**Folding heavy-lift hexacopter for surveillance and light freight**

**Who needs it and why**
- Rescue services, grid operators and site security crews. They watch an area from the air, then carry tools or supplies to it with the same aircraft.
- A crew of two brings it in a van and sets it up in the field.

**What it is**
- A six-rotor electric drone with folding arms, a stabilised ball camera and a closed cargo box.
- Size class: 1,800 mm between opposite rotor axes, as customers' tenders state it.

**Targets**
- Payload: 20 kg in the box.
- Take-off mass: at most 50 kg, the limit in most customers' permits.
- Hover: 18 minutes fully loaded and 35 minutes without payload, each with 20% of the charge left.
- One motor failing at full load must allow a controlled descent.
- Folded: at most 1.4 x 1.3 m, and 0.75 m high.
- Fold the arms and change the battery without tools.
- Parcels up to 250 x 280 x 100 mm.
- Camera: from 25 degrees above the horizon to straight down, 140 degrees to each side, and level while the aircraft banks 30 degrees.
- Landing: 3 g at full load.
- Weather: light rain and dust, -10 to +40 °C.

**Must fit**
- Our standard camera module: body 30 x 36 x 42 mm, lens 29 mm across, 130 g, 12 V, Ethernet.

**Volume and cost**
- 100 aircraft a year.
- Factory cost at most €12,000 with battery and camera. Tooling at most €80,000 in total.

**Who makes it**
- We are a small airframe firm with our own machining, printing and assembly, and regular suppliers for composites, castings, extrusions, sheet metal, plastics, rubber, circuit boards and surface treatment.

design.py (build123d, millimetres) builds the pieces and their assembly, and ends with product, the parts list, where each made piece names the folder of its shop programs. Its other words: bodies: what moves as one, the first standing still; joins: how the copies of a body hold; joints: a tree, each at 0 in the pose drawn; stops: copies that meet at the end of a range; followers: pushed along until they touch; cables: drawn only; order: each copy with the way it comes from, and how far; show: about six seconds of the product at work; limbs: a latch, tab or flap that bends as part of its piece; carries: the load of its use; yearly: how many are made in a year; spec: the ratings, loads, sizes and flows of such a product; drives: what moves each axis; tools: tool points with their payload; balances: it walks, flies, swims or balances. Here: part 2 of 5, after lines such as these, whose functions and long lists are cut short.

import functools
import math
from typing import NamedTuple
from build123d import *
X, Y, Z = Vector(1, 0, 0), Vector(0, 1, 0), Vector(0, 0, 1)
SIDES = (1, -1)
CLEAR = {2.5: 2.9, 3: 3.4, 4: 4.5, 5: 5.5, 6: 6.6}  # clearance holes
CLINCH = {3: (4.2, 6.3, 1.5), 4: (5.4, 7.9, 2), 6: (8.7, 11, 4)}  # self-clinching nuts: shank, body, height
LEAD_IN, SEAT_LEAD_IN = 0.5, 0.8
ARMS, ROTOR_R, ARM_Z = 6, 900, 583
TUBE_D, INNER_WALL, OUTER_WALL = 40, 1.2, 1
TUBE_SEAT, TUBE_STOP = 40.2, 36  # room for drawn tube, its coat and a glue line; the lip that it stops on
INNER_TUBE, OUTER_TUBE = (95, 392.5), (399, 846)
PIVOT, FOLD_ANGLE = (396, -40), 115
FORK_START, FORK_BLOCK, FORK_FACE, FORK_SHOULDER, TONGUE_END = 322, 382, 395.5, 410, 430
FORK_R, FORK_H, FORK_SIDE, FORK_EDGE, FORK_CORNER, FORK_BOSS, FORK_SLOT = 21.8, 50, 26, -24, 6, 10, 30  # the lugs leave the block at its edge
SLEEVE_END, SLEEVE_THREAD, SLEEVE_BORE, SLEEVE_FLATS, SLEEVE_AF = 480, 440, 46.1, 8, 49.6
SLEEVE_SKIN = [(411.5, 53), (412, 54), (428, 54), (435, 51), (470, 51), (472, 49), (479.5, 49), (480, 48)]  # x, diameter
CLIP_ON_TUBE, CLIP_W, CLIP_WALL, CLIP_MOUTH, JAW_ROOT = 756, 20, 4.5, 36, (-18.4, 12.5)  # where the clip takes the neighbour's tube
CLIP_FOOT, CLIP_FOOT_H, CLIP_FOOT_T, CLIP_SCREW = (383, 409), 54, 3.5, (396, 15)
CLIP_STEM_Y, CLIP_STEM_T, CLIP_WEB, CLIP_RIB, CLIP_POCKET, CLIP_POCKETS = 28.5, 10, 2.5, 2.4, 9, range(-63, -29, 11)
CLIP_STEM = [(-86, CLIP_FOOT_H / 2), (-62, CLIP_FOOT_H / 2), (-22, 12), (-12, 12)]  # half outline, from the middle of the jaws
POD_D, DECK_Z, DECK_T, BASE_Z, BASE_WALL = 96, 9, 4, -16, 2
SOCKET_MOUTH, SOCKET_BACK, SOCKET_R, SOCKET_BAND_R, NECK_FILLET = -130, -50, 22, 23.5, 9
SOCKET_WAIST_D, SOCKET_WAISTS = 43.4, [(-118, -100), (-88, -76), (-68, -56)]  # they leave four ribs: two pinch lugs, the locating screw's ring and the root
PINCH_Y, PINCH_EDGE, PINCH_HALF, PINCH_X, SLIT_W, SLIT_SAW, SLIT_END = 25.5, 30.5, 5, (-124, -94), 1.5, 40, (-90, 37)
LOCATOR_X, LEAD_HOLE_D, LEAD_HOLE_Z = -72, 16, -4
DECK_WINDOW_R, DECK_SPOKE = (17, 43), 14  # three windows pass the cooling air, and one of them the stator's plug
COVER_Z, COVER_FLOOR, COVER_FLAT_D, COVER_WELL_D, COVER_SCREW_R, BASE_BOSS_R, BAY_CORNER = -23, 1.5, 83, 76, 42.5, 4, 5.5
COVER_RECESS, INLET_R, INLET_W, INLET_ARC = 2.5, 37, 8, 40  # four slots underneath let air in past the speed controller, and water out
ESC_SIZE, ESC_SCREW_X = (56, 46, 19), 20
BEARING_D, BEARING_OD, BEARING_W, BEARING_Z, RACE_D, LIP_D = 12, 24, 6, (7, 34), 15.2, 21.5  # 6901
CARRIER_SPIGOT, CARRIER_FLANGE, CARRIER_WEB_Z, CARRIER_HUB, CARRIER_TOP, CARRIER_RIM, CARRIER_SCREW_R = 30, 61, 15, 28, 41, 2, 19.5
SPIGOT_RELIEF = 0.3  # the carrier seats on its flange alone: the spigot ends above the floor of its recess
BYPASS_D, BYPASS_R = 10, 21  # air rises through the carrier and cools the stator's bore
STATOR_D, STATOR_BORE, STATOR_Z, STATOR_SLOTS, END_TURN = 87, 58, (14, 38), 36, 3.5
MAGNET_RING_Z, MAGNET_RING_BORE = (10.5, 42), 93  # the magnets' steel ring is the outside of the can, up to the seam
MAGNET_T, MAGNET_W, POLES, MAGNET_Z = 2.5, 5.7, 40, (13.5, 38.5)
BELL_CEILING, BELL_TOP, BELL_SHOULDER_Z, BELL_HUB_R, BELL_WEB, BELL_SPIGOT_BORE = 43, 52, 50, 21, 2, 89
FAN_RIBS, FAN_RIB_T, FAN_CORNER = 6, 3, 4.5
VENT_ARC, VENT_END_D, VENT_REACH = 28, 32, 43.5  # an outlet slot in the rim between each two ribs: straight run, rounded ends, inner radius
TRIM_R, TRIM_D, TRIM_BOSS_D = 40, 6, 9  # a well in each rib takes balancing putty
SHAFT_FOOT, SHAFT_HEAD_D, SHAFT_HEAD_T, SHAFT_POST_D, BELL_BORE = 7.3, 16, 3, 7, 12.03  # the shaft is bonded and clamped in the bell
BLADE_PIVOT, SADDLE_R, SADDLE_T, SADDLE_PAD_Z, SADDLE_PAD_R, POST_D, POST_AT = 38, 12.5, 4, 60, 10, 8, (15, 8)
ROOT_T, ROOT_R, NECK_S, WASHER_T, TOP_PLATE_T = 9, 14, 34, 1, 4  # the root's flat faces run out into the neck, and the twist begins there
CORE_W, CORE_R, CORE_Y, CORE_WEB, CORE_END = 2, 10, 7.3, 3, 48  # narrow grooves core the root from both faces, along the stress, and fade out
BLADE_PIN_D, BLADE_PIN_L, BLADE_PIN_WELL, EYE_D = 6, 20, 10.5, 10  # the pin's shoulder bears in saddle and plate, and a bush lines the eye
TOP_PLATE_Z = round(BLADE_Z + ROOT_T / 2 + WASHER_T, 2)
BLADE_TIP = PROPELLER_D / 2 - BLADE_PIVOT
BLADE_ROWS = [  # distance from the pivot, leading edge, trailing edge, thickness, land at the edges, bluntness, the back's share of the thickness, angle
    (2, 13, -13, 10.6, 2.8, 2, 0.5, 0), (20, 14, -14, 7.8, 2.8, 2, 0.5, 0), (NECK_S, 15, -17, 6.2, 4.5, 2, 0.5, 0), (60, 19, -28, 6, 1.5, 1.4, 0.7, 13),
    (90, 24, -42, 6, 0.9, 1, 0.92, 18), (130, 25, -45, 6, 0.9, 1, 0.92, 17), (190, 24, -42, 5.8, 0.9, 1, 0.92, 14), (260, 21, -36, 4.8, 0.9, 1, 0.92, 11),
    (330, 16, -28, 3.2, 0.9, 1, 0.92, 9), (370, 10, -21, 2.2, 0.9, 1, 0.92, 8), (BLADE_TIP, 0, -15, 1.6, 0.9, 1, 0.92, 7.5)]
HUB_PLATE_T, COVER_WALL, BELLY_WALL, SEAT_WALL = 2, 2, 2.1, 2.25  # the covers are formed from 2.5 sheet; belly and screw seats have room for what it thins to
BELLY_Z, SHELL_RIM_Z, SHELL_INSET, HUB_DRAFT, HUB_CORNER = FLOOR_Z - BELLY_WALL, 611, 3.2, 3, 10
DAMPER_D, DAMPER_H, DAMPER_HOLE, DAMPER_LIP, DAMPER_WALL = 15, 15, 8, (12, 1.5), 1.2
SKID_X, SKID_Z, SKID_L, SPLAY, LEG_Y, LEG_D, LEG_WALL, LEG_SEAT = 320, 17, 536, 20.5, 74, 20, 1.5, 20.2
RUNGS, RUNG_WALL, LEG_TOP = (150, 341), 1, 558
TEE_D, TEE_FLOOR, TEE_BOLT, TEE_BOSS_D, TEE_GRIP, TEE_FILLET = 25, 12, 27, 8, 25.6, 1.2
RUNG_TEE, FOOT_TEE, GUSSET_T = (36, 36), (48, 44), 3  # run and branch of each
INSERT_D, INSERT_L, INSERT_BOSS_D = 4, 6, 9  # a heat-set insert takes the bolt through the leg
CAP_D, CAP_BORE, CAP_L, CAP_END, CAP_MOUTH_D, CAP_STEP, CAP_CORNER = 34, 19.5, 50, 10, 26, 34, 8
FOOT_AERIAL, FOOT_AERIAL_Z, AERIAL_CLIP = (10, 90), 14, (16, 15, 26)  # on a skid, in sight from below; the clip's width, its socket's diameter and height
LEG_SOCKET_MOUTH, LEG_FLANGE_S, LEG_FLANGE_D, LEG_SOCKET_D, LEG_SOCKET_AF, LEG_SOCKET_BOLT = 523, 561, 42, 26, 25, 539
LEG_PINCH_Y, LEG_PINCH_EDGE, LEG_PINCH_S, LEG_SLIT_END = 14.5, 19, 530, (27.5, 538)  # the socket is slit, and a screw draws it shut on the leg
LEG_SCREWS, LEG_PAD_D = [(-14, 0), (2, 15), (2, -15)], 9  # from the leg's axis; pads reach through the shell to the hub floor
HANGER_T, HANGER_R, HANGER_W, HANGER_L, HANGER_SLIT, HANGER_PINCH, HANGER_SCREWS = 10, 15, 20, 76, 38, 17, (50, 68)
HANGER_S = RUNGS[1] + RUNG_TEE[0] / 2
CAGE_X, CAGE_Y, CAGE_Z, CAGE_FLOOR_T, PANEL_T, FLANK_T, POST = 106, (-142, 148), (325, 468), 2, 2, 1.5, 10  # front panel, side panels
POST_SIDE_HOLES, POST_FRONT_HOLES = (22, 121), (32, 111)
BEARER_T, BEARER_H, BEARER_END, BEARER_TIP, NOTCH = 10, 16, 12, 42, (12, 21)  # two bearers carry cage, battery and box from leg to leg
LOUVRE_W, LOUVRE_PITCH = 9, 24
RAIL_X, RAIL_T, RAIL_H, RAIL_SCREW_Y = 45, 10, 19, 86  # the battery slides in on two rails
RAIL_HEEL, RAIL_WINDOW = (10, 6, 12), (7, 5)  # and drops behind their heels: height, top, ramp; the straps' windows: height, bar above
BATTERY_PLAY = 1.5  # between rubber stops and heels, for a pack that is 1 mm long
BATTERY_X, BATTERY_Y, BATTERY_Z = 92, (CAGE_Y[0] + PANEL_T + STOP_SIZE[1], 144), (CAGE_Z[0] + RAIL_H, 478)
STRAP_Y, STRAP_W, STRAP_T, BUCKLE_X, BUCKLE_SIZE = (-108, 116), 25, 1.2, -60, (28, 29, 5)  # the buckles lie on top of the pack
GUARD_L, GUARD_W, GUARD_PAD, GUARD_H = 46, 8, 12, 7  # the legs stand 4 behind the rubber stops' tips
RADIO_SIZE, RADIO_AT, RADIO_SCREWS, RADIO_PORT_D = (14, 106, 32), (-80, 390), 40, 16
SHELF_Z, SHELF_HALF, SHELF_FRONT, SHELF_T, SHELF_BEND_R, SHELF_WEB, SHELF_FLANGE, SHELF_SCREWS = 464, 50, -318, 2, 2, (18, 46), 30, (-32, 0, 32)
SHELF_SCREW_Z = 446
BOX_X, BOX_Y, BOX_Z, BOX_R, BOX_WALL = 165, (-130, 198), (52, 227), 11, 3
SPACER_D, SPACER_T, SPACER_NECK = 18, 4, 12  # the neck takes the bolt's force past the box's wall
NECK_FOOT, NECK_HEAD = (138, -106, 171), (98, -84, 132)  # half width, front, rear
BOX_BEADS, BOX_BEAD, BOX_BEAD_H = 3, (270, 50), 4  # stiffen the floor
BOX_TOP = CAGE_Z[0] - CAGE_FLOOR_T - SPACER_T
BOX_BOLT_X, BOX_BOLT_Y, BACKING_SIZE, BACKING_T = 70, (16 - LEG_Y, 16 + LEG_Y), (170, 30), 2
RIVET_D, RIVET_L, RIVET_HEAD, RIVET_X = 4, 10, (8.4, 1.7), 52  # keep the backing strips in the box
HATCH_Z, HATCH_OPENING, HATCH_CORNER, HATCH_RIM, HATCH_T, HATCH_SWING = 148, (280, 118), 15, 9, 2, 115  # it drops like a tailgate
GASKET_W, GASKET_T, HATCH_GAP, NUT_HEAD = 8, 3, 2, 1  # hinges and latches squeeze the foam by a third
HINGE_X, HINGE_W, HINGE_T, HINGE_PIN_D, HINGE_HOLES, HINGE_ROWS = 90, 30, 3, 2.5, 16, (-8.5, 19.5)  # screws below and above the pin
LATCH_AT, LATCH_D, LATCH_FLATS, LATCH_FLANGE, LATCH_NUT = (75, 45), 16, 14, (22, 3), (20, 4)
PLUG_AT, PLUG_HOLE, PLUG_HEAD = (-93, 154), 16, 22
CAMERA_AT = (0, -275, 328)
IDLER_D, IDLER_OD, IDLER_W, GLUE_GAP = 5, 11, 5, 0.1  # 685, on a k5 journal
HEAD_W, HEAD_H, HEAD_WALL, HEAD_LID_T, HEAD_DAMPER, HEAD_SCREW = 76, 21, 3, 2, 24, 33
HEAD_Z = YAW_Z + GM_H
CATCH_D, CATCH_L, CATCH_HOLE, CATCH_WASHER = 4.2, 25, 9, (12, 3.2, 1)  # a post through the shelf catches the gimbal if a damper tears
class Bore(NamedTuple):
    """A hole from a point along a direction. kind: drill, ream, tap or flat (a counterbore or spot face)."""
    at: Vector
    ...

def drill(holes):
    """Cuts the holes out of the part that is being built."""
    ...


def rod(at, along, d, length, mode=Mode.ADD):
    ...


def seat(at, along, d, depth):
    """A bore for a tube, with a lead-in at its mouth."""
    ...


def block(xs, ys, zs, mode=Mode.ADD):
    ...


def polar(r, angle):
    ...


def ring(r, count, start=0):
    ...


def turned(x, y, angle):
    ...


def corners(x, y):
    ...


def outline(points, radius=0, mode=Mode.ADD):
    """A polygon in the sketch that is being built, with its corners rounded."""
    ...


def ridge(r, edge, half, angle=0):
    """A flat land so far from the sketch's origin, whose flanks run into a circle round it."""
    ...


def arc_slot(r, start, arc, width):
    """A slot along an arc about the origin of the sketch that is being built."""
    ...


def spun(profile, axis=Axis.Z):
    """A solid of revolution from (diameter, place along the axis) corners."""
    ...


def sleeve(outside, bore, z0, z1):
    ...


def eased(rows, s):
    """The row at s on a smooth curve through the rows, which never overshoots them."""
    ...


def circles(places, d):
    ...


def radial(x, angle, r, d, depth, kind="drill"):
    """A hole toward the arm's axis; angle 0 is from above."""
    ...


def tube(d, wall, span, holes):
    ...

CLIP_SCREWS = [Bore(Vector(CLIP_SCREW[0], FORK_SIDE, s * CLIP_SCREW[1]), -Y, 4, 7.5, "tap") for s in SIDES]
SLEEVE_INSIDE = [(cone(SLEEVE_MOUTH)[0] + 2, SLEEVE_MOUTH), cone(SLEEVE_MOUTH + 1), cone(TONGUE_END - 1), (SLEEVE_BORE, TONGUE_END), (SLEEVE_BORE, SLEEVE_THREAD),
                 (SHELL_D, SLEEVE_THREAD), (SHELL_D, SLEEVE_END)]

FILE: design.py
def make_lock_sleeve():
    with BuildPart() as lock:
        add(spun([(d, x) for x, d in SLEEVE_SKIN] + SLEEVE_INSIDE[::-1], Axis.X))
        with BuildSketch(Plane.YZ.offset(SLEEVE_SKIN[3][0])):  # flats for the hand
            Circle(SLEEVE_AF)
            RegularPolygon(SLEEVE_AF / 2, SLEEVE_FLATS, major_radius=False, mode=Mode.SUBTRACT)
        extrude(amount=SLEEVE_END - SLEEVE_SKIN[3][0], mode=Mode.SUBTRACT)
    return lock.part


def folded(x):
    """Where the point x of the next arm's axis lies, seen from this arm, once that one is folded."""
    u, v = turned(x - PIVOT[0], -PIVOT[1], -FOLD_ANGLE)
    return Vector(*turned(PIVOT[0] + u, PIVOT[1] + v, 360 / ARMS))


CLIP_AXIS = Vector(*polar(1, 360 / ARMS - FOLD_ANGLE))
CLIP_PLANE = Plane(folded(CLIP_ON_TUBE), x_dir=Z.cross(CLIP_AXIS), z_dir=CLIP_AXIS)
CLIP_HEEL = CLIP_PLANE.from_local_coords((-TUBE_D / 2 + 0.5, 0, CLIP_W / 2))  # where the stem runs into the jaws
CLIP_BACK = [(CLIP_FOOT[0], FORK_SIDE), (CLIP_FOOT[1], FORK_SIDE), (CLIP_FOOT[1], CLIP_STEM_Y), (CLIP_HEEL.X, CLIP_HEEL.Y)]
CLIP_HOLES = [Bore(CLIP_PLANE.to_local_coords(hole.at + Y * CLIP_FOOT_T), CLIP_PLANE.to_local_coords(CLIP_PLANE.origin - Y), CLEAR[4], CLIP_FOOT_T) for hole in CLIP_SCREWS]


def clip_slab(points):
    """An outline in the arm's plan, drawn out up and down, as it lies in the clip."""
    with BuildPart() as slab:
        with BuildSketch():
            outline(points)
        extrude(amount=2 * CLIP_FOOT_H, both=True)
    return CLIP_PLANE.to_local_coords(slab.part)


def clip_jaws():
    """An open ring with two horns that lead the tube in."""
    r, lip, mouth = TUBE_D / 2 + CLIP_WALL, math.sqrt(TUBE_D ** 2 - CLIP_MOUTH ** 2) / 2, CLIP_MOUTH / 2
    with BuildPart() as jaws:
        Cone(r - 0.25, r, CLIP_W)
        split(bisect_by=Plane.YZ.offset(lip), keep=Keep.BOTTOM)
        for s in SIDES:
            with BuildSketch(Plane.XY.offset(CLIP_W / 2)):
                outline([(lip - 2, s * mouth), (lip + 2, s * mouth), (lip + 13, s * (r - 1.5)), (lip + 12, s * (r + 1.3)), (lip + 1, s * (r - 1.8)), (lip - 2, s * (r - 1.8))])
            extrude(amount=-CLIP_W, taper=0.6)
    return jaws.part


def make_stowing_clip():
    """Origin in the middle of the jaws; z runs along the tube that they take, and the mould opens that way."""
    rib, foot, knee, heel = CLIP_RIB / 2, FORK_SIDE + CLIP_FOOT_T, Vector(*CLIP_BACK[2]), Vector(*CLIP_BACK[3])
    (u0, v0), (u1, v1) = CLIP_STEM[1:3]
    edge = lambda u: v0 + (v1 - v0) * (u - u0) / (u1 - u0) - 3.3
    over_foot = clip_slab([(FORK_START, foot), (SLEEVE_END, foot), (SLEEVE_END, 2 * foot), (FORK_START, 2 * foot)])
    over_web = clip_slab([tuple(p + Y * y)[:2] for p, y in ((2 * knee - heel, CLIP_WEB), (2 * heel - knee, CLIP_WEB), (2 * heel - knee, 30), (2 * knee - heel, 30))])
    with BuildPart() as clip:
        with BuildSketch(Plane.XY.offset(CLIP_W + 1)):  # stem
            outline([(u, -v) for u, v in CLIP_STEM] + CLIP_STEM[::-1], 3)
        extrude(amount=-70, taper=1)
        add(clip_slab([*CLIP_BACK, (heel.X, heel.Y + CLIP_STEM_T), (knee.X - 6, knee.Y + CLIP_STEM_T), (CLIP_FOOT[0], foot)]), mode=Mode.INTERSECT)
        for s in SIDES:  # room for the screws, and pockets between the ribs
            recesses = [([(-100, rib), (CLIP_POCKETS[0] - 2, rib), (CLIP_POCKETS[0] - 2, CLIP_FOOT_H), (-100, CLIP_FOOT_H)], over_foot),
                        *[([(u, rib), (u + CLIP_POCKET, rib), (u + CLIP_POCKET, edge(u + CLIP_POCKET)), (u, edge(u))], over_web) for u in CLIP_POCKETS]]
            for points, floor in recesses:
                with BuildSketch(Plane.XY.offset(CLIP_W + 0.6 * (points[1][0] + 15)), mode=Mode.PRIVATE) as pocket:
                    outline([(u, s * v) for u, v in points], 1)
                add(extrude(pocket.sketch, amount=-50, taper=-0.7, mode=Mode.PRIVATE) & floor, mode=Mode.SUBTRACT)
        add(clip_jaws())
        add(Solid.make_cone(TUBE_D / 2, TUBE_D / 2 + 0.5, 2 * CLIP_W, Plane(Z * CLIP_W / 2, z_dir=-Z)), mode=Mode.SUBTRACT)
        drill(CLIP_HOLES)
    return clip.part


# ---------------------------------------------------------------- motor pods

SOCKET_FLOOR = OUTER_TUBE[1] - ROTOR_R
COVER_SCREWS = [Bore(Vector(x, y, BASE_Z), Z, 3, 8, "tap") for x, y in ring(COVER_SCREW_R, 4, 45)]
CARRIER_SCREWS = [Bore(Vector(x, y, DECK_Z - DECK_T), Z, CLEAR[4], DECK_T) for x, y in ring(CARRIER_SCREW_R, 4, 45)]
BYPASS_HOLES = [Bore(Vector(x, y, CARRIER_WEB_Z), -Z, BYPASS_D, CARRIER_WEB_Z - DECK_Z) for x, y in ring(BYPASS_R, 4)]
DECK_HOLE = Bore(Vector(-BYPASS_R, 0, DECK_Z - DECK_T), Z, BYPASS_D, DECK_T)  # toward the arm the deck stays whole
PINCH_HOLES = [hole for x in PINCH_X for hole in (
    Bore(Vector(x, PINCH_Y, 18), -Z, 7.5, 18 - PINCH_HALF, "flat"), Bore(Vector(x, PINCH_Y, PINCH_HALF), -Z, CLEAR[4], PINCH_HALF),
    Bore(Vector(x, PINCH_Y, -SLIT_W / 2), -Z, 4, 14, "tap"))]
LOCATOR_HOLES = [radial(LOCATOR_X, 0, SOCKET_BAND_R, 7.5, 0.4, "flat"), radial(LOCATOR_X, 0, SOCKET_BAND_R - 0.4, 3, 4.5, "tap")]
LEAD_HOLE = Bore(Vector(SOCKET_FLOOR, 0, LEAD_HOLE_Z), X, LEAD_HOLE_D, 12)
SOCKET_STEP, LOCATOR_RIB = SOCKET_WAISTS[0][1], (SOCKET_WAISTS[1][1], SOCKET_WAISTS[2][0])


def round_corners(radius):
    """Rounds the sketch that is being built as a cutter leaves a pocket."""
    offset(amount=-radius)
    offset(amount=radius)


def bay_plan():
    """The speed controller's bay"""
    with BuildSketch() as plan:
        Circle(POD_D / 2 - BASE_WALL)
        circles(ring(COVER_SCREW_R, 4, 45), 2 * BASE_BOSS_R)
        round_corners(BAY_CORNER)
    return plan.sketch


def deck_window():
    with BuildSketch() as window:
        Circle(DECK_WINDOW_R[1])
        Circle(DECK_WINDOW_R[0], mode=Mode.SUBTRACT)
        with Locations((DECK_SPOKE / math.sqrt(2), 0)):
            outline([(0, 0), (POD_D, -POD_D), (POD_D, POD_D)], mode=Mode.INTERSECT)
        round_corners(BAY_CORNER)
    return window.sketch


def make_motor_base():
    with BuildPart() as base:
        with BuildSketch(Plane.XY.offset(BASE_Z)) as plan:
            Circle(POD_D / 2)
            outline([(0, -SOCKET_BAND_R), (0, PINCH_EDGE), (SOCKET_BACK, PINCH_EDGE), (SOCKET_BACK, -SOCKET_BAND_R)])
            fillet([v for v in plan.vertices() if SOCKET_BACK + 1 < v.X < -10], NECK_FILLET)
        extrude(amount=DECK_Z - BASE_Z)
        for r, x0 in ((SOCKET_R, SOCKET_MOUTH), (SOCKET_BAND_R, SOCKET_STEP)):  # socket, with a ridge for the pinch screws
            with BuildSketch(Plane.YZ.offset(x0)):
                Circle(r)
                ridge(r, PINCH_EDGE, PINCH_HALF)
            extrude(amount=SOCKET_BACK - x0)
        for d, (x0, x1) in (*((SOCKET_WAIST_D, span) for span in SOCKET_WAISTS), (2 * SOCKET_BAND_R, LOCATOR_RIB)):
            add(spun([(d, x0), (POD_D, x0), (POD_D, x1), (d, x1)], Axis.X), mode=Mode.SUBTRACT)
        seat(X * SOCKET_MOUTH, X, TUBE_SEAT, SOCKET_FLOOR - SOCKET_MOUTH)
        with BuildSketch():
            with Locations((SLIT_END[0] - 40, SLIT_END[1])):
                SlotCenterToCenter(80, SLIT_SAW)
        extrude(amount=SLIT_W / 2, both=True, mode=Mode.SUBTRACT)
        extrude(Plane.XY.offset(BASE_Z) * bay_plan(), amount=DECK_Z - DECK_T - BASE_Z, dir=Z, mode=Mode.SUBTRACT)
        for angle in (-90, 0, 90):
            extrude(Rot(0, 0, angle) * deck_window(), amount=DECK_Z, dir=Z, mode=Mode.SUBTRACT)
        rod(Z * BEARING_Z[0], Z, CARRIER_SPIGOT, DECK_T, Mode.SUBTRACT)
        rod(Vector(), Z, LIP_D, DECK_Z, Mode.SUBTRACT)
        drill(COVER_SCREWS + CARRIER_SCREWS + PINCH_HOLES + LOCATOR_HOLES + [DECK_HOLE, LEAD_HOLE])
    return base.part


ESC_Z, COVER_SEAT_Z = COVER_Z + COVER_FLOOR, BASE_Z - 3
COVER_OUTSIDE = [(COVER_FLAT_D, COVER_Z), (POD_D, BASE_Z - 3.5), (POD_D, BASE_Z)]
COVER_INSIDE = [(COVER_WELL_D, BASE_Z), (COVER_WELL_D, ESC_Z + 1), (COVER_WELL_D - 2, ESC_Z)]
COVER_HOLES = [*[Bore(Vector(h.at.X, h.at.Y, COVER_Z), Z, d, depth, kind) for h in COVER_SCREWS for d, depth, kind in (
    (6.5, COVER_SEAT_Z - COVER_Z, "flat"), (CLEAR[3], BASE_Z - COVER_Z, "drill"))],
    *[Bore(Vector(s * ESC_SCREW_X, 0, COVER_Z), Z, CLEAR[3], COVER_FLOOR) for s in SIDES]]
INLET_STARTS = [angle - INLET_ARC / 2 for angle in range(0, 360, 90)]


def make_pod_cover():
    with BuildPart() as cover:
        add(spun([(0, COVER_Z), *COVER_OUTSIDE, *COVER_INSIDE, (0, ESC_Z)]))
        extrude(Plane.XY.offset(BASE_Z) * bay_plan(), amount=COVER_RECESS, dir=-Z, mode=Mode.SUBTRACT)
        with BuildSketch(Plane.XY.offset(COVER_Z)):
            for start in INLET_STARTS:
                arc_slot(INLET_R, start, INLET_ARC, INLET_W)
        extrude(amount=BASE_Z - COVER_Z, mode=Mode.SUBTRACT)
        drill(COVER_HOLES)
    return cover.part


BEARING_TOP = BEARING_Z[1] + BEARING_W
CARRIER_SEAT = STATOR_BORE - 0.06  # bond line
SPIGOT_END = BEARING_Z[0] + SPIGOT_RELIEF
CARRIER_FOOT = [(CARRIER_SPIGOT - 0.06, SPIGOT_END), (CARRIER_SPIGOT - 0.06, DECK_Z), (CARRIER_FLANGE, DECK_Z), (CARRIER_FLANGE, STATOR_Z[0])]
CARRIER_HEAD = [(CARRIER_SEAT, STATOR_Z[0]), (CARRIER_SEAT, STATOR_Z[1] - LEAD_IN), (CARRIER_SEAT - 1, STATOR_Z[1]), (CARRIER_HUB, STATOR_Z[1]), (CARRIER_HUB, CARRIER_TOP)]
CARRIER_INSIDE = [(BEARING_OD + 1, SPIGOT_END), (BEARING_OD, SPIGOT_END + LEAD_IN), (BEARING_OD, BEARING_TOP), (LIP_D, BEARING_TOP), (LIP_D, CARRIER_TOP)]
CARRIER_HOLES = [Bore(Vector(h.at.X, h.at.Y, CARRIER_WEB_Z), -Z, 4, CARRIER_WEB_Z - DECK_Z + 1.5, "tap") for h in CARRIER_SCREWS]


def make_stator_carrier():
    with BuildPart() as carrier:
        add(spun(CARRIER_FOOT + CARRIER_HEAD + CARRIER_INSIDE[::-1]))
        add(sleeve(STATOR_BORE - 2 * CARRIER_RIM, CARRIER_HUB, CARRIER_WEB_Z, CARRIER_TOP), mode=Mode.SUBTRACT)
        drill(CARRIER_HOLES + BYPASS_HOLES)
    return carrier.part


SPACER_L = BEARING_Z[1] - BEARING_Z[0] - BEARING_W
SPACERS = {"outer": (BEARING_OD - 0.1, LIP_D, SPACER_L), "inner": (RACE_D, BEARING_D + 0.2, SPACER_L), "shim": (RACE_D, BEARING_D + 0.2, BELL_CEILING - BEARING_TOP)}


def make_outer_spacer():
    return sleeve(*SPACERS["outer"][:2], 0, SPACERS["outer"][2])


def make_inner_spacer():
    return sleeve(*SPACERS["inner"][:2], 0, SPACERS["inner"][2])


def make_rotor_shim():
    return sleeve(*SPACERS["shim"][:2], 0, SPACERS["shim"][2])


BELL_RIM_Z, BELL_SEAM_Z, FAN_TOP, BELL_SPIGOT = MAGNET_Z[1], MAGNET_RING_Z[1], BELL_SHOULDER_Z - BELL_WEB, MAGNET_RING_BORE - 0.06  # bond line
BELL_SIDE = [(BELL_SPIGOT - 1, BELL_RIM_Z), (BELL_SPIGOT, BELL_RIM_Z + LEAD_IN), (BELL_SPIGOT, BELL_SEAM_Z), (POD_D, BELL_SEAM_Z), (POD_D, BELL_SHOULDER_Z - 1)]
BELL_CROWN = [(POD_D - 2, BELL_SHOULDER_Z), (68, BELL_SHOULDER_Z), (48, BELL_TOP)]
BELL_INSIDE = [(BELL_SPIGOT_BORE, BELL_RIM_Z), (BELL_SPIGOT_BORE, BELL_CEILING)]
BELL_HOLES = [Bore(Vector(x, y, BELL_CEILING), Z, 4, BELL_TOP - BELL_CEILING + 1.5, "tap") for x, y in corners(*POST_AT)]
TRIM_WELLS = [Bore(Vector(x, y, BELL_CEILING), Z, TRIM_D, FAN_TOP - BELL_CEILING, "flat") for x, y in ring(TRIM_R, FAN_RIBS)]
VENT_R, VENT_STARTS = VENT_REACH + VENT_END_D / 2, [360 / FAN_RIBS * (k + 0.5) - VENT_ARC / 2 for k in range(FAN_RIBS)]


def make_rotor_bell():
    """The cap of the can: its spigot is bonded into the magnet ring, and its ribs fling the cooling air out through the rim."""
    with BuildPart() as bell:
        add(spun([*BELL_SIDE, *BELL_CROWN, (BELL_BORE, BELL_TOP), (BELL_BORE, BELL_CEILING), *BELL_INSIDE[::-1]]))
        with BuildSketch(Plane.XY.offset(BELL_CEILING)):
            Circle(BELL_SPIGOT_BORE / 2 - 0.2)
            Circle(BELL_HUB_R, mode=Mode.SUBTRACT)
            with PolarLocations(0, FAN_RIBS // 2, angular_range=180):
                Rectangle(POD_D, FAN_RIB_T, mode=Mode.SUBTRACT)
            circles(ring(TRIM_R, FAN_RIBS), TRIM_BOSS_D)
            round_corners(FAN_CORNER)
            for start in VENT_STARTS:
                arc_slot(VENT_R, start, VENT_ARC, VENT_END_D)
        extrude(amount=FAN_TOP - BELL_CEILING, mode=Mode.SUBTRACT)
        drill(BELL_HOLES + TRIM_WELLS)
    return bell.part


SHAFT_TOP = TOP_PLATE_Z + TOP_PLATE_T
SHAFT_LOWER = [(BEARING_D - 1, SHAFT_FOOT), (BEARING_D, SHAFT_FOOT + LEAD_IN), (BEARING_D, BELL_TOP), (SHAFT_HEAD_D - 0.05, BELL_TOP),
               (SHAFT_HEAD_D - 0.05, BELL_TOP + SHAFT_HEAD_T)]
SHAFT_UPPER = [(SHAFT_POST_D, BELL_TOP + SHAFT_HEAD_T), (SHAFT_POST_D, SHAFT_TOP - LEAD_IN), (SHAFT_POST_D - 1, SHAFT_TOP)]
SHAFT_HOLE = Bore(Z * SHAFT_FOOT, Z, 5, 11, "tap")


def make_rotor_shaft():
    with BuildPart() as shaft:
        add(spun([(0, SHAFT_FOOT), *SHAFT_LOWER, *SHAFT_UPPER, (0, SHAFT_TOP)]))
        drill([SHAFT_HOLE])
    return shaft.part


SADDLE_HOLES = [*[Bore(Vector(x, y, TOP_PLATE_Z), -Z, CLEAR[4], TOP_PLATE_Z - BELL_TOP) for x, y in corners(*POST_AT)],
                *[Bore(Vector(s * BLADE_PIVOT, 0, SADDLE_PAD_Z), -Z, BLADE_PIN_D, SADDLE_PAD_Z - BELL_TOP, "ream") for s in SIDES],
                Bore(Z * (BELL_TOP + SADDLE_T), -Z, SHAFT_HEAD_D, SADDLE_T, "ream")]
SADDLE_WELLS = [Bore(Vector(s * BLADE_PIVOT, 0, BELL_TOP), Z, BLADE_PIN_WELL, SHAFT_TOP - BLADE_PIN_L - BELL_TOP, "flat") for s in SIDES]


def make_blade_saddle():
    with BuildPart() as saddle:
        with BuildSketch(Plane.XY.offset(BELL_TOP)):
            SlotCenterToCenter(2 * BLADE_PIVOT - 4, 2 * SADDLE_R)
        extrude(amount=SADDLE_T)
        for s in SIDES:
            rod((s * BLADE_PIVOT, 0, BELL_TOP), Z, 2 * SADDLE_PAD_R, SADDLE_PAD_Z - BELL_TOP)
        for x, y in corners(*POST_AT):
            rod((x, y, BELL_TOP), Z, POST_D, TOP_PLATE_Z - BELL_TOP)
        drill(SADDLE_HOLES + SADDLE_WELLS)
    return saddle.part


TOP_PLATE_PINS = [Bore(Vector(s * BLADE_PIVOT, 0, TOP_PLATE_T), -Z, BLADE_PIN_D, TOP_PLATE_T, "ream") for s in SIDES]


def make_blade_plate():
    with BuildPart() as plate:
        with BuildSketch():
            SlotCenterToCenter(2 * BLADE_PIVOT - 8, 2 * SADDLE_R + 1)
            circles(corners(*POST_AT), CLEAR[4])
            circles([(0, 0)], SHAFT_POST_D + 0.4)
            with GridLocations(50, 0, 2, 1):
                RectangleRounded(7, 15, 3, mode=Mode.SUBTRACT)
        extrude(amount=TOP_PLATE_T)
        drill(TOP_PLATE_PINS)
    return plate.part


BLADE_STATIONS = [BLADE_ROWS[0][0] + (BLADE_TIP - BLADE_ROWS[0][0]) * math.sin(math.pi * k / 48) ** 2 for k in range(25)]  # closer at both ends


def aerofoil(s, hand):
    """The blade's section: blunt edges, thickest a third back, flatter below than above."""
    _, lead, trail, thick, land, blunt, back, angle = eased(BLADE_ROWS, s)
    slope, sides = math.tan(math.radians(angle)), []
    for way, share in ((1, back), (-1, 1 - back)):
        points = []
        for f, full in ((0, 0), (0.05, 0.45), (0.15, 0.82), (0.33, 1), (0.55, 0.84), (0.78, 0.46), (1, 0)):
            y = lead + (trail - lead) * f
            points.append(Vector(s, hand * y, y * slope + way * (land / 2 + (thick - land) * share * full ** (1 / blunt))))
        sides.append(points)
    upper, lower = sides
    steps = [0, 0.09, 0.2, 0.37, 0.57, 0.79, 1]
    return Wire([Edge.make_spline(upper, parameters=steps), Edge.make_line(upper[-1], lower[-1]),
                 Edge.make_spline(lower[::-1], parameters=[1 - t for t in steps[::-1]]), Edge.make_line(lower[0], upper[0])])


def root_cores():
    """A groove round the eye whose ends run on along the neck, and one between them."""
    bow = math.degrees(math.asin(CORE_Y / CORE_R))
    with BuildPart() as cores:
        with BuildSketch():
            arc_slot(CORE_R, bow, 360 - 2 * bow, CORE_W)
            for x, y in (polar(CORE_R, bow), (CORE_R - CORE_W, 0), polar(CORE_R, -bow)):
                SlotCenterPoint((CORE_END, y), (x, y), CORE_W)
        extrude(amount=ROOT_T, both=True)
        with BuildSketch(Plane.XZ):
            half = [(-ROOT_R, CORE_WEB / 2), (NECK_S - 2, CORE_WEB / 2), (CORE_END, ROOT_T / 2 + 0.5), (CORE_END, ROOT_T), (2 * CORE_END, ROOT_T)]
            outline(half + [(x, -z) for x, z in half[::-1]])
        extrude(amount=ROOT_R, both=True, mode=Mode.SUBTRACT)
    return cores.part


@functools.cache
def blade():
    with BuildPart() as part:
        with BuildSketch():
            Circle(ROOT_R)
        extrude(amount=ROOT_T / 2, both=True, taper=1.5)
        add(Solid.make_loft([aerofoil(s, 1) for s in BLADE_STATIONS]))
        for s in SIDES:  # flat between the washers; the flats fade into the neck without a step
            block((-2 * ROOT_R, NECK_S), (-2 * ROOT_R, 2 * ROOT_R), (s * ROOT_T / 2, s * ROOT_T), Mode.SUBTRACT)
        add(root_cores(), mode=Mode.SUBTRACT)
        rod(Z * -ROOT_T, Z, EYE_D - 0.08, 2 * ROOT_T, Mode.SUBTRACT)
    return part.part


def make_blade_ccw():
    return blade()


def make_blade_cw():
    with BuildPart() as part:
        add(mirror(blade(), Plane.XZ, mode=Mode.PRIVATE))
    return part.part


# ---------------------------------------------------------------- landing gear

def cross_holes(places):
    return [Bore(Vector(x, 0, LEG_D / 2), -Z, CLEAR[3], LEG_D) for x in places]


LEG_SPAN, RUNG_SPAN, SKID_SPAN = (TEE_FLOOR, LEG_TOP), (TEE_FLOOR - LEG_Y, LEG_Y - TEE_FLOOR), (-SKID_L / 2, SKID_L / 2)
LEG_HOLES = [*cross_holes([TEE_BOLT, LEG_SOCKET_BOLT]),  # the rungs' bolts run fore and aft, where a landing bends the leg least
             *[Bore(Vector(x, LEG_D / 2, 0), -Y, CLEAR[3], LEG_D) for x in RUNGS]]
RUNG_HOLES = cross_holes([s * (LEG_Y - TEE_BOLT) for s in SIDES])
SKID_HOLES = cross_holes([s * LEG_Y for s in SIDES])


def make_leg():
    return tube(LEG_D, LEG_WALL, LEG_SPAN, LEG_HOLES)


def make_rung():
    return tube(LEG_D, RUNG_WALL, RUNG_SPAN, RUNG_HOLES)


def make_skid():
    return tube(LEG_D, LEG_WALL, SKID_SPAN, SKID_HOLES)


FOOT_TEE_HOLES = [Bore(Vector(0, y, TEE_GRIP / 2), -Z, CLEAR[3], TEE_GRIP) for y in (0, TEE_BOLT)]
RUNG_TEE_HOLES = [Bore(Y * -TEE_GRIP / 2, Y, CLEAR[3], TEE_GRIP / 2 + TEE_FLOOR), FOOT_TEE_HOLES[1]]
TEE_DRAFT = math.tan(math.radians(0.5))


def tee_cores(run, branch, beyond):
    """The three tube seats, each widening toward its mouth."""
    seats = [((0, 0, 0), X, run / 2), ((0, 0, 0), -X, run / 2), ((0, TEE_FLOOR, 0), Y, branch - TEE_FLOOR)]
    return [Solid.make_cone(LEG_SEAT / 2, LEG_SEAT / 2 + (length + beyond) * TEE_DRAFT, length + beyond, Plane(at, z_dir=way)) for at, way, length in seats]


def tee_barrels(run, branch):
    rod(X * -run / 2, X, TEE_D, run)
    rod(Vector(), Y, TEE_D - 0.4, branch)


def tee_bosses(holes):
    for hole in holes:
        rod(hole.at, hole.along, TEE_BOSS_D, hole.depth)


def make_foot_tee():
    run, branch = FOOT_TEE
    with BuildPart() as tee:
        tee_barrels(run, branch)
        with BuildSketch():  # gussets
            outline([(s * x, y) for s in SIDES for x, y in [(run / 2 - 1, TEE_D / 2 - 1), (TEE_D / 2 - 1, branch - 2)][::s]])
        extrude(amount=GUSSET_T / 2, both=True, taper=3)
        roots = tee.edges(Select.NEW)
        fillet([edge for edge in tee.edges() if edge in roots or edge.geom_type == GeomType.BSPLINE], TEE_FILLET)
        tee_bosses(FOOT_TEE_HOLES)
        add(tee_cores(run, branch, 1), mode=Mode.SUBTRACT)
        drill(FOOT_TEE_HOLES)
    return tee.part

def insert_boss():
    """Stands in the rung's seat and holds the insert"""
    return spun([(INSERT_D, 0), (INSERT_BOSS_D + 0.2, 0), (INSERT_BOSS_D, INSERT_L), (INSERT_D, INSERT_L)]).moved(Plane((0, TEE_FLOOR, 0), z_dir=Y).location)


def rung_tee_blank():
    with BuildPart() as tee:
        tee_barrels(*RUNG_TEE)
        fillet(tee.edges().filter_by(GeomType.BSPLINE), TEE_FILLET)
        tee_bosses(RUNG_TEE_HOLES)
        add(tee_cores(*RUNG_TEE, 1), mode=Mode.SUBTRACT)
        add(insert_boss())
        drill(RUNG_TEE_HOLES[1:])
    return tee.part


def make_rung_tee():
    with BuildPart() as tee:
        add(rung_tee_blank())
        drill(RUNG_TEE_HOLES[:1])
    return tee.part


@functools.cache
def cap_body():
    with BuildPart() as body:
        add(spun([(0, 0), (CAP_D, 0), (CAP_D, CAP_STEP), (CAP_MOUTH_D + 1.5, CAP_STEP + 2), (CAP_MOUTH_D, CAP_L), (0, CAP_L)]))
        fillet(body.faces().sort_by(Axis.Z)[0].edges(), CAP_CORNER)
    return body.part


def make_skid_cap():
    with BuildPart() as cap:
        add(cap_body())
        rod(Z * CAP_END, Z, CAP_BORE, CAP_L, Mode.SUBTRACT)
        rod(Z * 4, Z, LEG_D - 4, CAP_L, Mode.SUBTRACT)
    return cap.part


def make_aerial_clip():
    """A ring on the skid, with a socket for the aerial's closed end."""
    width, socket, height = AERIAL_CLIP
    with BuildPart() as clip:
        rod(Y * -width / 2, Y, TEE_D, width)
        rod(Vector(), Z, socket, height)
        rod(Y * -width, Y, LEG_SEAT, 2 * width, Mode.SUBTRACT)
        rod(Z * FOOT_AERIAL_Z, Z, FOOT_AERIAL[0] + GLUE_GAP, height, Mode.SUBTRACT)
    return clip.part


# The leg socket stands on the leg's axis; its head is cut off level with the shell's belly
LEG_HEAD_S = (BELLY_Z - SKID_Z) / math.cos(math.radians(SPLAY))
LEG_HEAD = Plane((0, 0, LEG_HEAD_S), x_dir=(math.cos(math.radians(SPLAY)), 0, -math.sin(math.radians(SPLAY))),
                 z_dir=(math.sin(math.radians(SPLAY)), 0, math.cos(math.radians(SPLAY))))
LEG_BLANK_TOP = LEG_HEAD_S + 9
LEG_SOCKET_INSIDE = [(LEG_SEAT + 2 * LEAD_IN, LEG_SOCKET_MOUTH), (LEG_SEAT, LEG_SOCKET_MOUTH + LEAD_IN), (LEG_SEAT, LEG_TOP), (LEG_D - 4, LEG_TOP), (LEG_D - 4, LEG_BLANK_TOP)]
LEG_HEAD_HOLES = [Bore(LEG_HEAD.from_local_coords((x, y, BELLY_WALL)), -LEG_HEAD.z_dir, 4, 9.5, "tap") for x, y in LEG_SCREWS]
LEG_SOCKET_HOLES = [Bore(Vector(LEG_SOCKET_AF / 2, 0, LEG_SOCKET_BOLT), -X, CLEAR[3], LEG_SOCKET_AF)]
LEG_PINCH_HOLES = [Bore(Vector(x, LEG_PINCH_Y, LEG_PINCH_S), -X, *size) for x, size in (
    (LEG_SOCKET_AF / 2, (7.5, LEG_SOCKET_AF / 2 - PINCH_HALF, "flat")), (PINCH_HALF, (CLEAR[4], PINCH_HALF)), (-SLIT_W / 2, (4, 10, "tap")))]


def make_leg_socket():
    with BuildPart() as socket:
        with BuildSketch(Plane.XY.offset(LEG_SOCKET_MOUTH)):  # a ridge for the pinch screw, and flats under the cross bolt's head and nut
            Circle(LEG_SOCKET_D / 2)
            ridge(LEG_SOCKET_D / 2, LEG_PINCH_EDGE, PINCH_HALF, 90)
            Rectangle(LEG_SOCKET_AF, LEG_FLANGE_D, mode=Mode.INTERSECT)
        extrude(amount=LEG_FLANGE_S - LEG_SOCKET_MOUTH)
        rod(Z * LEG_FLANGE_S, Z, LEG_FLANGE_D, LEG_BLANK_TOP - LEG_FLANGE_S)
        add(spun([(0, LEG_SOCKET_MOUTH), *LEG_SOCKET_INSIDE, (0, LEG_BLANK_TOP)]), mode=Mode.SUBTRACT)
        split(bisect_by=LEG_HEAD, keep=Keep.BOTTOM)
        for hole in LEG_HEAD_HOLES:
            rod(hole.at, hole.along, LEG_PAD_D, BELLY_WALL)
        with BuildSketch(Plane.YZ):
            with Locations((LEG_SLIT_END[0], LEG_SLIT_END[1] - SLIT_SAW / 2)):
                SlotCenterToCenter(SLIT_SAW, SLIT_SAW, rotation=90)
        extrude(amount=SLIT_W / 2, both=True, mode=Mode.SUBTRACT)
        drill(LEG_HEAD_HOLES + LEG_SOCKET_HOLES + LEG_PINCH_HOLES)
    return socket.part


HANGER_HOLES = [Bore(Vector(-u, 0, HANGER_T), -Z, CLEAR[4], HANGER_T) for u in HANGER_SCREWS]
HANGER_PINCH_HOLES = [Bore(Vector(-HANGER_PINCH - 3, HANGER_W / 2, HANGER_T / 2), -Y, CLEAR[3], HANGER_W / 2),
                      Bore(Vector(-HANGER_PINCH - 3, -1, HANGER_T / 2), -Y, 3, HANGER_W / 2, "tap")]


def make_cage_hanger():
    with BuildPart() as hanger:
        with BuildSketch() as plan:
            Circle(HANGER_R)
            with Locations((-HANGER_L / 2, 0)):
                RectangleRounded(HANGER_L, HANGER_W, 4)
            fillet([v for v in plan.vertices() if abs(math.hypot(v.X, v.Y) - HANGER_R) < 0.01 and v.X < 0], 6)
            with Locations((-HANGER_SLIT / 2, 0)):
                SlotOverall(HANGER_SLIT, 3, mode=Mode.SUBTRACT)
        extrude(amount=HANGER_T)
        seat(Vector(), Z, LEG_SEAT, HANGER_T)
        drill(HANGER_HOLES + HANGER_PINCH_HOLES)
    return hanger.part


# ---------------------------------------------------------------- battery cage, shelf and box

LADDERS = [Rot(0, 0, angle) * Pos(SKID_X, 0, SKID_Z) * Rot(0, -SPLAY, 0) for angle in (0, 180)]
POSTS = [(s * (CAGE_X - FLANK_T - POST / 2), y) for y in (CAGE_Y[0] + PANEL_T + POST / 2, CAGE_Y[1] - POST / 2) for s in SIDES]
BOX_BOLTS = [(s * BOX_BOLT_X, y) for y in BOX_BOLT_Y for s in SIDES]
FLOOR_SCREWS = POSTS + corners(BOX_BOLT_X, LEG_Y) + corners(RAIL_X, RAIL_SCREW_Y)
CAGE_H = CAGE_Z[1] - CAGE_Z[0]


def on_hanger(u, lift=0):
    """The point u inward from a leg and so far above its hanger, seen from the front; y counts from the cage's floor."""
    at = (LADDERS[0] * Pos(-u, 0, HANGER_S + HANGER_T + lift)).position
    return at.X, at.Z - CAGE_Z[0]


BEARER_HOLES = [*[Bore(Vector(s * x, y, BEARER_T / 2), Vector(*polar(1, 90 + s * SPLAY)), 4, BEARER_END + 1.5, "tap") for x, y in map(on_hanger, HANGER_SCREWS) for s in SIDES],
                *[Bore(Vector(s * BOX_BOLT_X, 0, BEARER_T / 2), Y, 4, 9.5, "tap") for s in SIDES]]


def make_cage_bearer():
    slope, low, high = math.tan(math.radians(SPLAY)), on_hanger(BEARER_TIP), on_hanger(BEARER_TIP, BEARER_END)
    half = [(low[0] - low[1] / slope, 0), low, high, (high[0] - (high[1] - BEARER_H) / slope, BEARER_H)]
    with BuildPart() as bearer:
        with BuildSketch():
            outline(half + [(-x, y) for x, y in half[::-1]], 3)
        extrude(amount=BEARER_T)
        drill(BEARER_HOLES)
    return bearer.part


def make_cage_floor():
    with BuildPart() as floor:
        with BuildSketch():
            outline([(-CAGE_X, CAGE_Y[0]), (CAGE_X, CAGE_Y[0]), (CAGE_X, CAGE_Y[1]), (-CAGE_X, CAGE_Y[1])], 2)
            circles(FLOOR_SCREWS, CLEAR[4])
            circles(BOX_BOLTS, CLEAR[6])
            with GridLocations(0, 28, 1, 9):
                SlotOverall(50, 18, mode=Mode.SUBTRACT)
            with Locations(*[(s * 78, y) for s in SIDES for y in (-108, -14, 14, 42, 120)]):
                SlotOverall(32, 18, mode=Mode.SUBTRACT)
        extrude(amount=CAGE_FLOOR_T)
    return floor.part


POST_HOLES = [Bore(Vector(), Z, 4, 10, "tap"), Bore(Z * CAGE_H, -Z, 4, 10, "tap"),
              *[Bore(Vector(POST / 2, 0, z), -X, 4, POST + 1.5, "tap") for z in POST_SIDE_HOLES],
              *[Bore(Vector(0, -POST / 2, z), Y, 4, POST + 1.5, "tap") for z in POST_FRONT_HOLES]]


def make_cage_post():
    with BuildPart() as post:
        block((-POST / 2, POST / 2), (-POST / 2, POST / 2), (0, CAGE_H))
        drill(POST_HOLES)
    return post.part


def louvres(x0, x1, y0, y1, lean):
    """Slots at 45 degrees across a field; lean 1 rises to the right."""
    r, w, h = LOUVRE_W / 2, x1 - x0 - LOUVRE_W, y1 - y0 - LOUVRE_W
    for c in range(round(-h) + LOUVRE_PITCH // 2, round(w), LOUVRE_PITCH):
        a, b = max(c, 0), min(c + h, w)
        if b - a > 4:
            middle = (a + b) / 2
            with Locations((x0 + r + middle if lean > 0 else x1 - r - middle, y0 + r + middle - c)):
                SlotCenterToCenter((b - a) * math.sqrt(2), LOUVRE_W, rotation=45 * lean, mode=Mode.SUBTRACT)


def make_front_panel():
    with BuildPart() as panel:
        with BuildSketch():
            outline([(-CAGE_X, 0), (CAGE_X, 0), (CAGE_X, CAGE_H), (-CAGE_X, CAGE_H)], 2)
            circles([(x, z) for x, _ in POSTS[:2] for z in POST_FRONT_HOLES], CLEAR[4])
            circles([(x, SHELF_SCREW_Z - CAGE_Z[0]) for x in SHELF_SCREWS], CLINCH[4][0])
            for s in SIDES:
                louvres(*sorted((s * 7, s * (CAGE_X - 16))), 14, 104, -s)
        extrude(amount=PANEL_T)
    return panel.part


RADIO_HOLES = [(RADIO_AT[0] + s * RADIO_SCREWS, RADIO_AT[1] - CAGE_Z[0]) for s in SIDES]


def make_side_panel():
    front = CAGE_Y[0] + PANEL_T
    with BuildPart() as panel:
        with BuildSketch():
            outline([(front, 0), (CAGE_Y[1], 0), (CAGE_Y[1], CAGE_H), (front, CAGE_H)], 2)
            circles([(y, z) for _, y in POSTS[::2] for z in POST_SIDE_HOLES], CLEAR[4])
            circles(RADIO_HOLES, CLEAR[3])
            circles([(RADIO_AT[0], RADIO_AT[1] - CAGE_Z[0])], RADIO_PORT_D)
            with GridLocations(2 * LEG_Y, 0, 2, 1):  # the bearers pass here
                RectangleRounded(NOTCH[0], 2 * NOTCH[1], 1, mode=Mode.SUBTRACT)
            louvres(front + 16, -14, NOTCH[1] + 4, 52, 1)
            louvres(front + 16, -14, 80, CAGE_H - 12, 1)
            louvres(-2, CAGE_Y[1] - 16, NOTCH[1] + 4, CAGE_H - 12, 1)
        extrude(amount=FLANK_T)
    return panel.part


def make_corner_guard():
    """Origin on the post's top; the legs run along -x and +y."""
    edge = POST / 2 + PANEL_T
    half = [(edge, GUARD_L - edge), (edge - GUARD_W, GUARD_L - edge), (edge - GUARD_W, GUARD_PAD + 3 - edge), (edge - GUARD_PAD, GUARD_PAD - 1 - edge)]
    with BuildPart() as guard:
        with BuildSketch() as plan:
            outline([(edge, -edge), *half, *[(-y, -x) for x, y in half[::-1]]])
            fillet([v for v in plan.vertices() if max(v.X, -v.Y) == edge or math.hypot(v.X, v.Y) > GUARD_L / 2], 3)
        extrude(amount=GUARD_H)
        chamfer(guard.faces().sort_by(Axis.Z)[-1].edges(), 1.5)
        drill([Bore(Vector(), Z, CLEAR[4], GUARD_H), Bore(Z * 4, Z, 8, GUARD_H)])
    return guard.part


RAIL_HOLES = [Bore(Vector(s * RAIL_SCREW_Y, 0, RAIL_T / 2), Y, 4, 10, "tap") for s in SIDES]


def make_battery_rail():
    """x runs aft, y up from the cage's floor."""
    front, heel, (rise, top, ramp) = BATTERY_Y[0], BATTERY_Y[1] + BATTERY_PLAY, RAIL_HEEL
    with BuildPart() as rail:
        with BuildSketch() as side:
            outline([(front, 0), (heel + top + ramp, 0), (heel + top + ramp, RAIL_H - 4), (heel + top, RAIL_H + rise), (heel, RAIL_H + rise), (heel, RAIL_H), (front, RAIL_H)])
            fillet([v for v in side.vertices() if v.Y > RAIL_H or v.X > heel], 2)
            with GridLocations(2 * LEG_Y, 0, 2, 1):  # it rides on the bearers
                Rectangle(BEARER_T + 0.4, 2 * BEARER_H, mode=Mode.SUBTRACT)
            with Locations(*[(y, RAIL_H - RAIL_WINDOW[1] - RAIL_WINDOW[0] / 2) for y in STRAP_Y]):
                RectangleRounded(STRAP_W + 4, RAIL_WINDOW[0], 1, mode=Mode.SUBTRACT)
            with Locations((0, RAIL_H / 2)), GridLocations(42, 0, 3, 1):
                SlotOverall(34, 9, mode=Mode.SUBTRACT)
        extrude(amount=RAIL_T)
        drill(RAIL_HOLES)
    return rail.part


SHELF_BEND = SHELF_BEND_R + SHELF_T
SHELF_REAR = CAGE_Y[0] - SHELF_BEND
SHELF_FLANGE_HALF = SHELF_HALF - SHELF_BEND - 2


@functools.cache
def shelf_faces():
    """The shelf's flat faces between its bends: top (x, y), side web (y, down) and rear flange (x, down)."""
    half, front, rear = SHELF_HALF - SHELF_BEND, SHELF_FRONT, SHELF_REAR
    with BuildSketch() as top:
        outline([(-half, front), (half, front), (half, rear - 2), (SHELF_FLANGE_HALF, rear - 2), (SHELF_FLANGE_HALF, rear),
                 (-SHELF_FLANGE_HALF, rear), (-SHELF_FLANGE_HALF, rear - 2), (-half, rear - 2)])
        circles([(x, CAMERA_AT[1] + y) for x, y in corners(HEAD_DAMPER, HEAD_DAMPER)], DAMPER_HOLE)
        circles([CAMERA_AT[:2]], CATCH_HOLE)
        with Locations((0, -195)), GridLocations(36, 0, 2, 1):
            SlotOverall(60, 20, rotation=90, mode=Mode.SUBTRACT)
    with BuildSketch() as web:
        shallow, deep = (d - SHELF_BEND for d in SHELF_WEB)
        outline([(front, 0), (rear - 2, 0), (rear - 2, 3), (CAGE_Y[0], 3), (CAGE_Y[0], deep), (front + 70, deep), (front, shallow)])  # it butts on the cage
        for k in range(5):  # truss openings
            y, (tip, base) = rear - 26 - 21 * k, (10, deep - 5)[::1 if k % 2 else -1]
            outline([(y, tip), (y - 17, base), (y + 17, base)], 2, Mode.SUBTRACT)
    with BuildSketch() as flange:
        with Locations((0, (SHELF_FLANGE - SHELF_BEND) / 2)):
            Rectangle(2 * SHELF_FLANGE_HALF, SHELF_FLANGE - SHELF_BEND)
        circles([(x, SHELF_Z - SHELF_BEND - SHELF_SCREW_Z) for x in SHELF_SCREWS], CLEAR[4])
    return top.sketch, web.sketch, flange.sketch


def make_camera_shelf():
    top, web, flange = shelf_faces()
    z = SHELF_Z - SHELF_BEND
    with BuildPart() as shelf:
        extrude(Plane.XY.offset(SHELF_Z) * top, amount=SHELF_T, dir=-Z)
        for s in SIDES:
            extrude(Plane((s * SHELF_HALF, 0, z), x_dir=Y, z_dir=-X) * web, amount=SHELF_T, dir=X * -s)
        extrude(Plane((0, CAGE_Y[0], z), x_dir=X, z_dir=Y) * flange, amount=SHELF_T, dir=-Y)
        for at, out, along, length in ((Vector(SHELF_HALF - SHELF_BEND, SHELF_REAR - 2, z), X, -Y, SHELF_REAR - 2 - SHELF_FRONT),
                                       (Vector(SHELF_BEND - SHELF_HALF, SHELF_FRONT, z), -X, Y, SHELF_REAR - 2 - SHELF_FRONT),
                                       (Vector(-SHELF_FLANGE_HALF, SHELF_REAR, z), Y, X, 2 * SHELF_FLANGE_HALF)):
            plane = Plane(at, x_dir=out, z_dir=along)
            add(Solid.make_cylinder(SHELF_BEND, length, plane, 90) - Solid.make_cylinder(SHELF_BEND_R, length, plane))
    return shelf.part


@functools.cache
def box_body(inset):
    with BuildPart() as body:
        block((inset - BOX_X, BOX_X - inset), (BOX_Y[0] + inset, BOX_Y[1] - inset), (BOX_Z[0] + inset, BOX_Z[1] - inset))
        fillet(body.edges(), BOX_R - inset)
        for (half, front, rear), z in ((NECK_FOOT, BOX_Z[1] - inset), (NECK_HEAD, BOX_TOP - inset)):
            thin = inset * 0.7
            with BuildSketch(Plane.XY.offset(z)):
                outline([(thin - half, front + thin), (half - thin, front + thin), (half - thin, rear - thin), (thin - half, rear - thin)], 22 - thin)
        loft(ruled=True)
        fillet(body.faces().sort_by(Axis.Z)[-1].edges(), 8 - inset)
        deck = body.faces().filter_by(Plane.XY).sort_by(Axis.Z)[1]
        fillet(deck.inner_wires()[0].edges(), 10 + inset)
        with BuildSketch(Plane.XY.offset(BOX_Z[0] + inset)):
            with Locations((0, sum(BOX_Y) / 2)), GridLocations(0, 2 * BOX_BEAD[1], 1, BOX_BEADS):
                RectangleRounded(BOX_BEAD[0] + inset / 2, BOX_BEAD[1] + inset / 2, 20 + inset / 4)
        extrude(amount=BOX_BEAD_H, taper=60, mode=Mode.SUBTRACT)
    return body.part


HINGE_Y = -HATCH_OPENING[1] / 2 - HATCH_RIM - HINGE_T - 0.5  # the pin, from the middle of the opening
WALL_SCREWS, HATCH_SCREWS = ([(s * HINGE_X + u * HINGE_HOLES / 2, HINGE_Y + row) for s in SIDES for u in SIDES] for row in HINGE_ROWS)
LATCHES = [(s * LATCH_AT[0], LATCH_AT[1]) for s in SIDES]
BOX_RIVETS = [(s * RIVET_X, y) for y in BOX_BOLT_Y for s in SIDES]
BOX_HOLES = [*[Bore(Vector(x, y, BOX_TOP), -Z, SPACER_NECK + 0.5, BOX_WALL + 1, "flat") for x, y in BOX_BOLTS],
             *[Bore(Vector(x, y, BOX_TOP), -Z, RIVET_D + 0.1, BOX_WALL + 1) for x, y in BOX_RIVETS],
             *[Bore(Vector(x, BOX_Y[1], HATCH_Z + z), -Y, 6, BOX_WALL + 1) for x, z in WALL_SCREWS],
             Bore(Vector(BOX_X, *PLUG_AT), -X, PLUG_HOLE, BOX_WALL + 1, "flat")]


def make_cargo_box():
    with BuildPart() as box:
        add(box_body(0))
        add(box_body(BOX_WALL), mode=Mode.SUBTRACT)
        with BuildSketch(Plane((0, BOX_Y[1], HATCH_Z), x_dir=X, z_dir=-Y)):
            round_opening(0)
        extrude(amount=BOX_WALL + 1, mode=Mode.SUBTRACT)
        drill(BOX_HOLES)
    return box.part


def round_opening(by, mode=Mode.ADD):
    """The hatch's opening in the sketch that is being built, so much larger all round."""
    RectangleRounded(HATCH_OPENING[0] + 2 * by, HATCH_OPENING[1] + 2 * by, HATCH_CORNER + min(by, GASKET_W), mode=mode)


def latch_section(play):
    """Round with two flats, so that the latch can't turn in the hatch."""
    with BuildSketch() as section:
        Circle((LATCH_D + play) / 2)
        Rectangle(LATCH_FLATS + play, 2 * LATCH_D, mode=Mode.INTERSECT)
    return section.sketch


def make_hatch():
    with BuildPart() as hatch:
        with BuildSketch():
            round_opening(HATCH_RIM)
            circles(HATCH_SCREWS, CLINCH[4][0])
            with Locations(*LATCHES):
                add(latch_section(0.2), mode=Mode.SUBTRACT)
        extrude(amount=HATCH_T)
    return hatch.part


def make_hatch_gasket():
    with BuildPart() as gasket:
        with BuildSketch():
            round_opening(GASKET_W)
            round_opening(0, Mode.SUBTRACT)
        extrude(amount=GASKET_T)
    return gasket.part


SPACER_OUTSIDE = [(SPACER_NECK - 1, -BOX_WALL), (SPACER_NECK, LEAD_IN - BOX_WALL), (SPACER_NECK, 0), (SPACER_D, 0), (SPACER_D, SPACER_T)]


def make_box_spacer():
    return spun([(CLEAR[6], -BOX_WALL), *SPACER_OUTSIDE, (CLEAR[6], SPACER_T)])


def make_backing_strip():
    with BuildPart() as strip:
        with BuildSketch():
            RectangleRounded(*BACKING_SIZE, 8)
            circles([(s * BOX_BOLT_X, 0) for s in SIDES], CLINCH[6][0])
            circles([(s * RIVET_X, 0) for s in SIDES], RIVET_D + 0.1)
            SlotOverall(84, 16, mode=Mode.SUBTRACT)
        extrude(amount=BACKING_T)
    return strip.part


# ---------------------------------------------------------------- camera gimbal

# Each motor's z runs from its stator's face to its rotor's; its x points along the cable channel
YAW_MOTOR = Plane((0, 0, HEAD_Z), x_dir=Y, z_dir=-Z).location
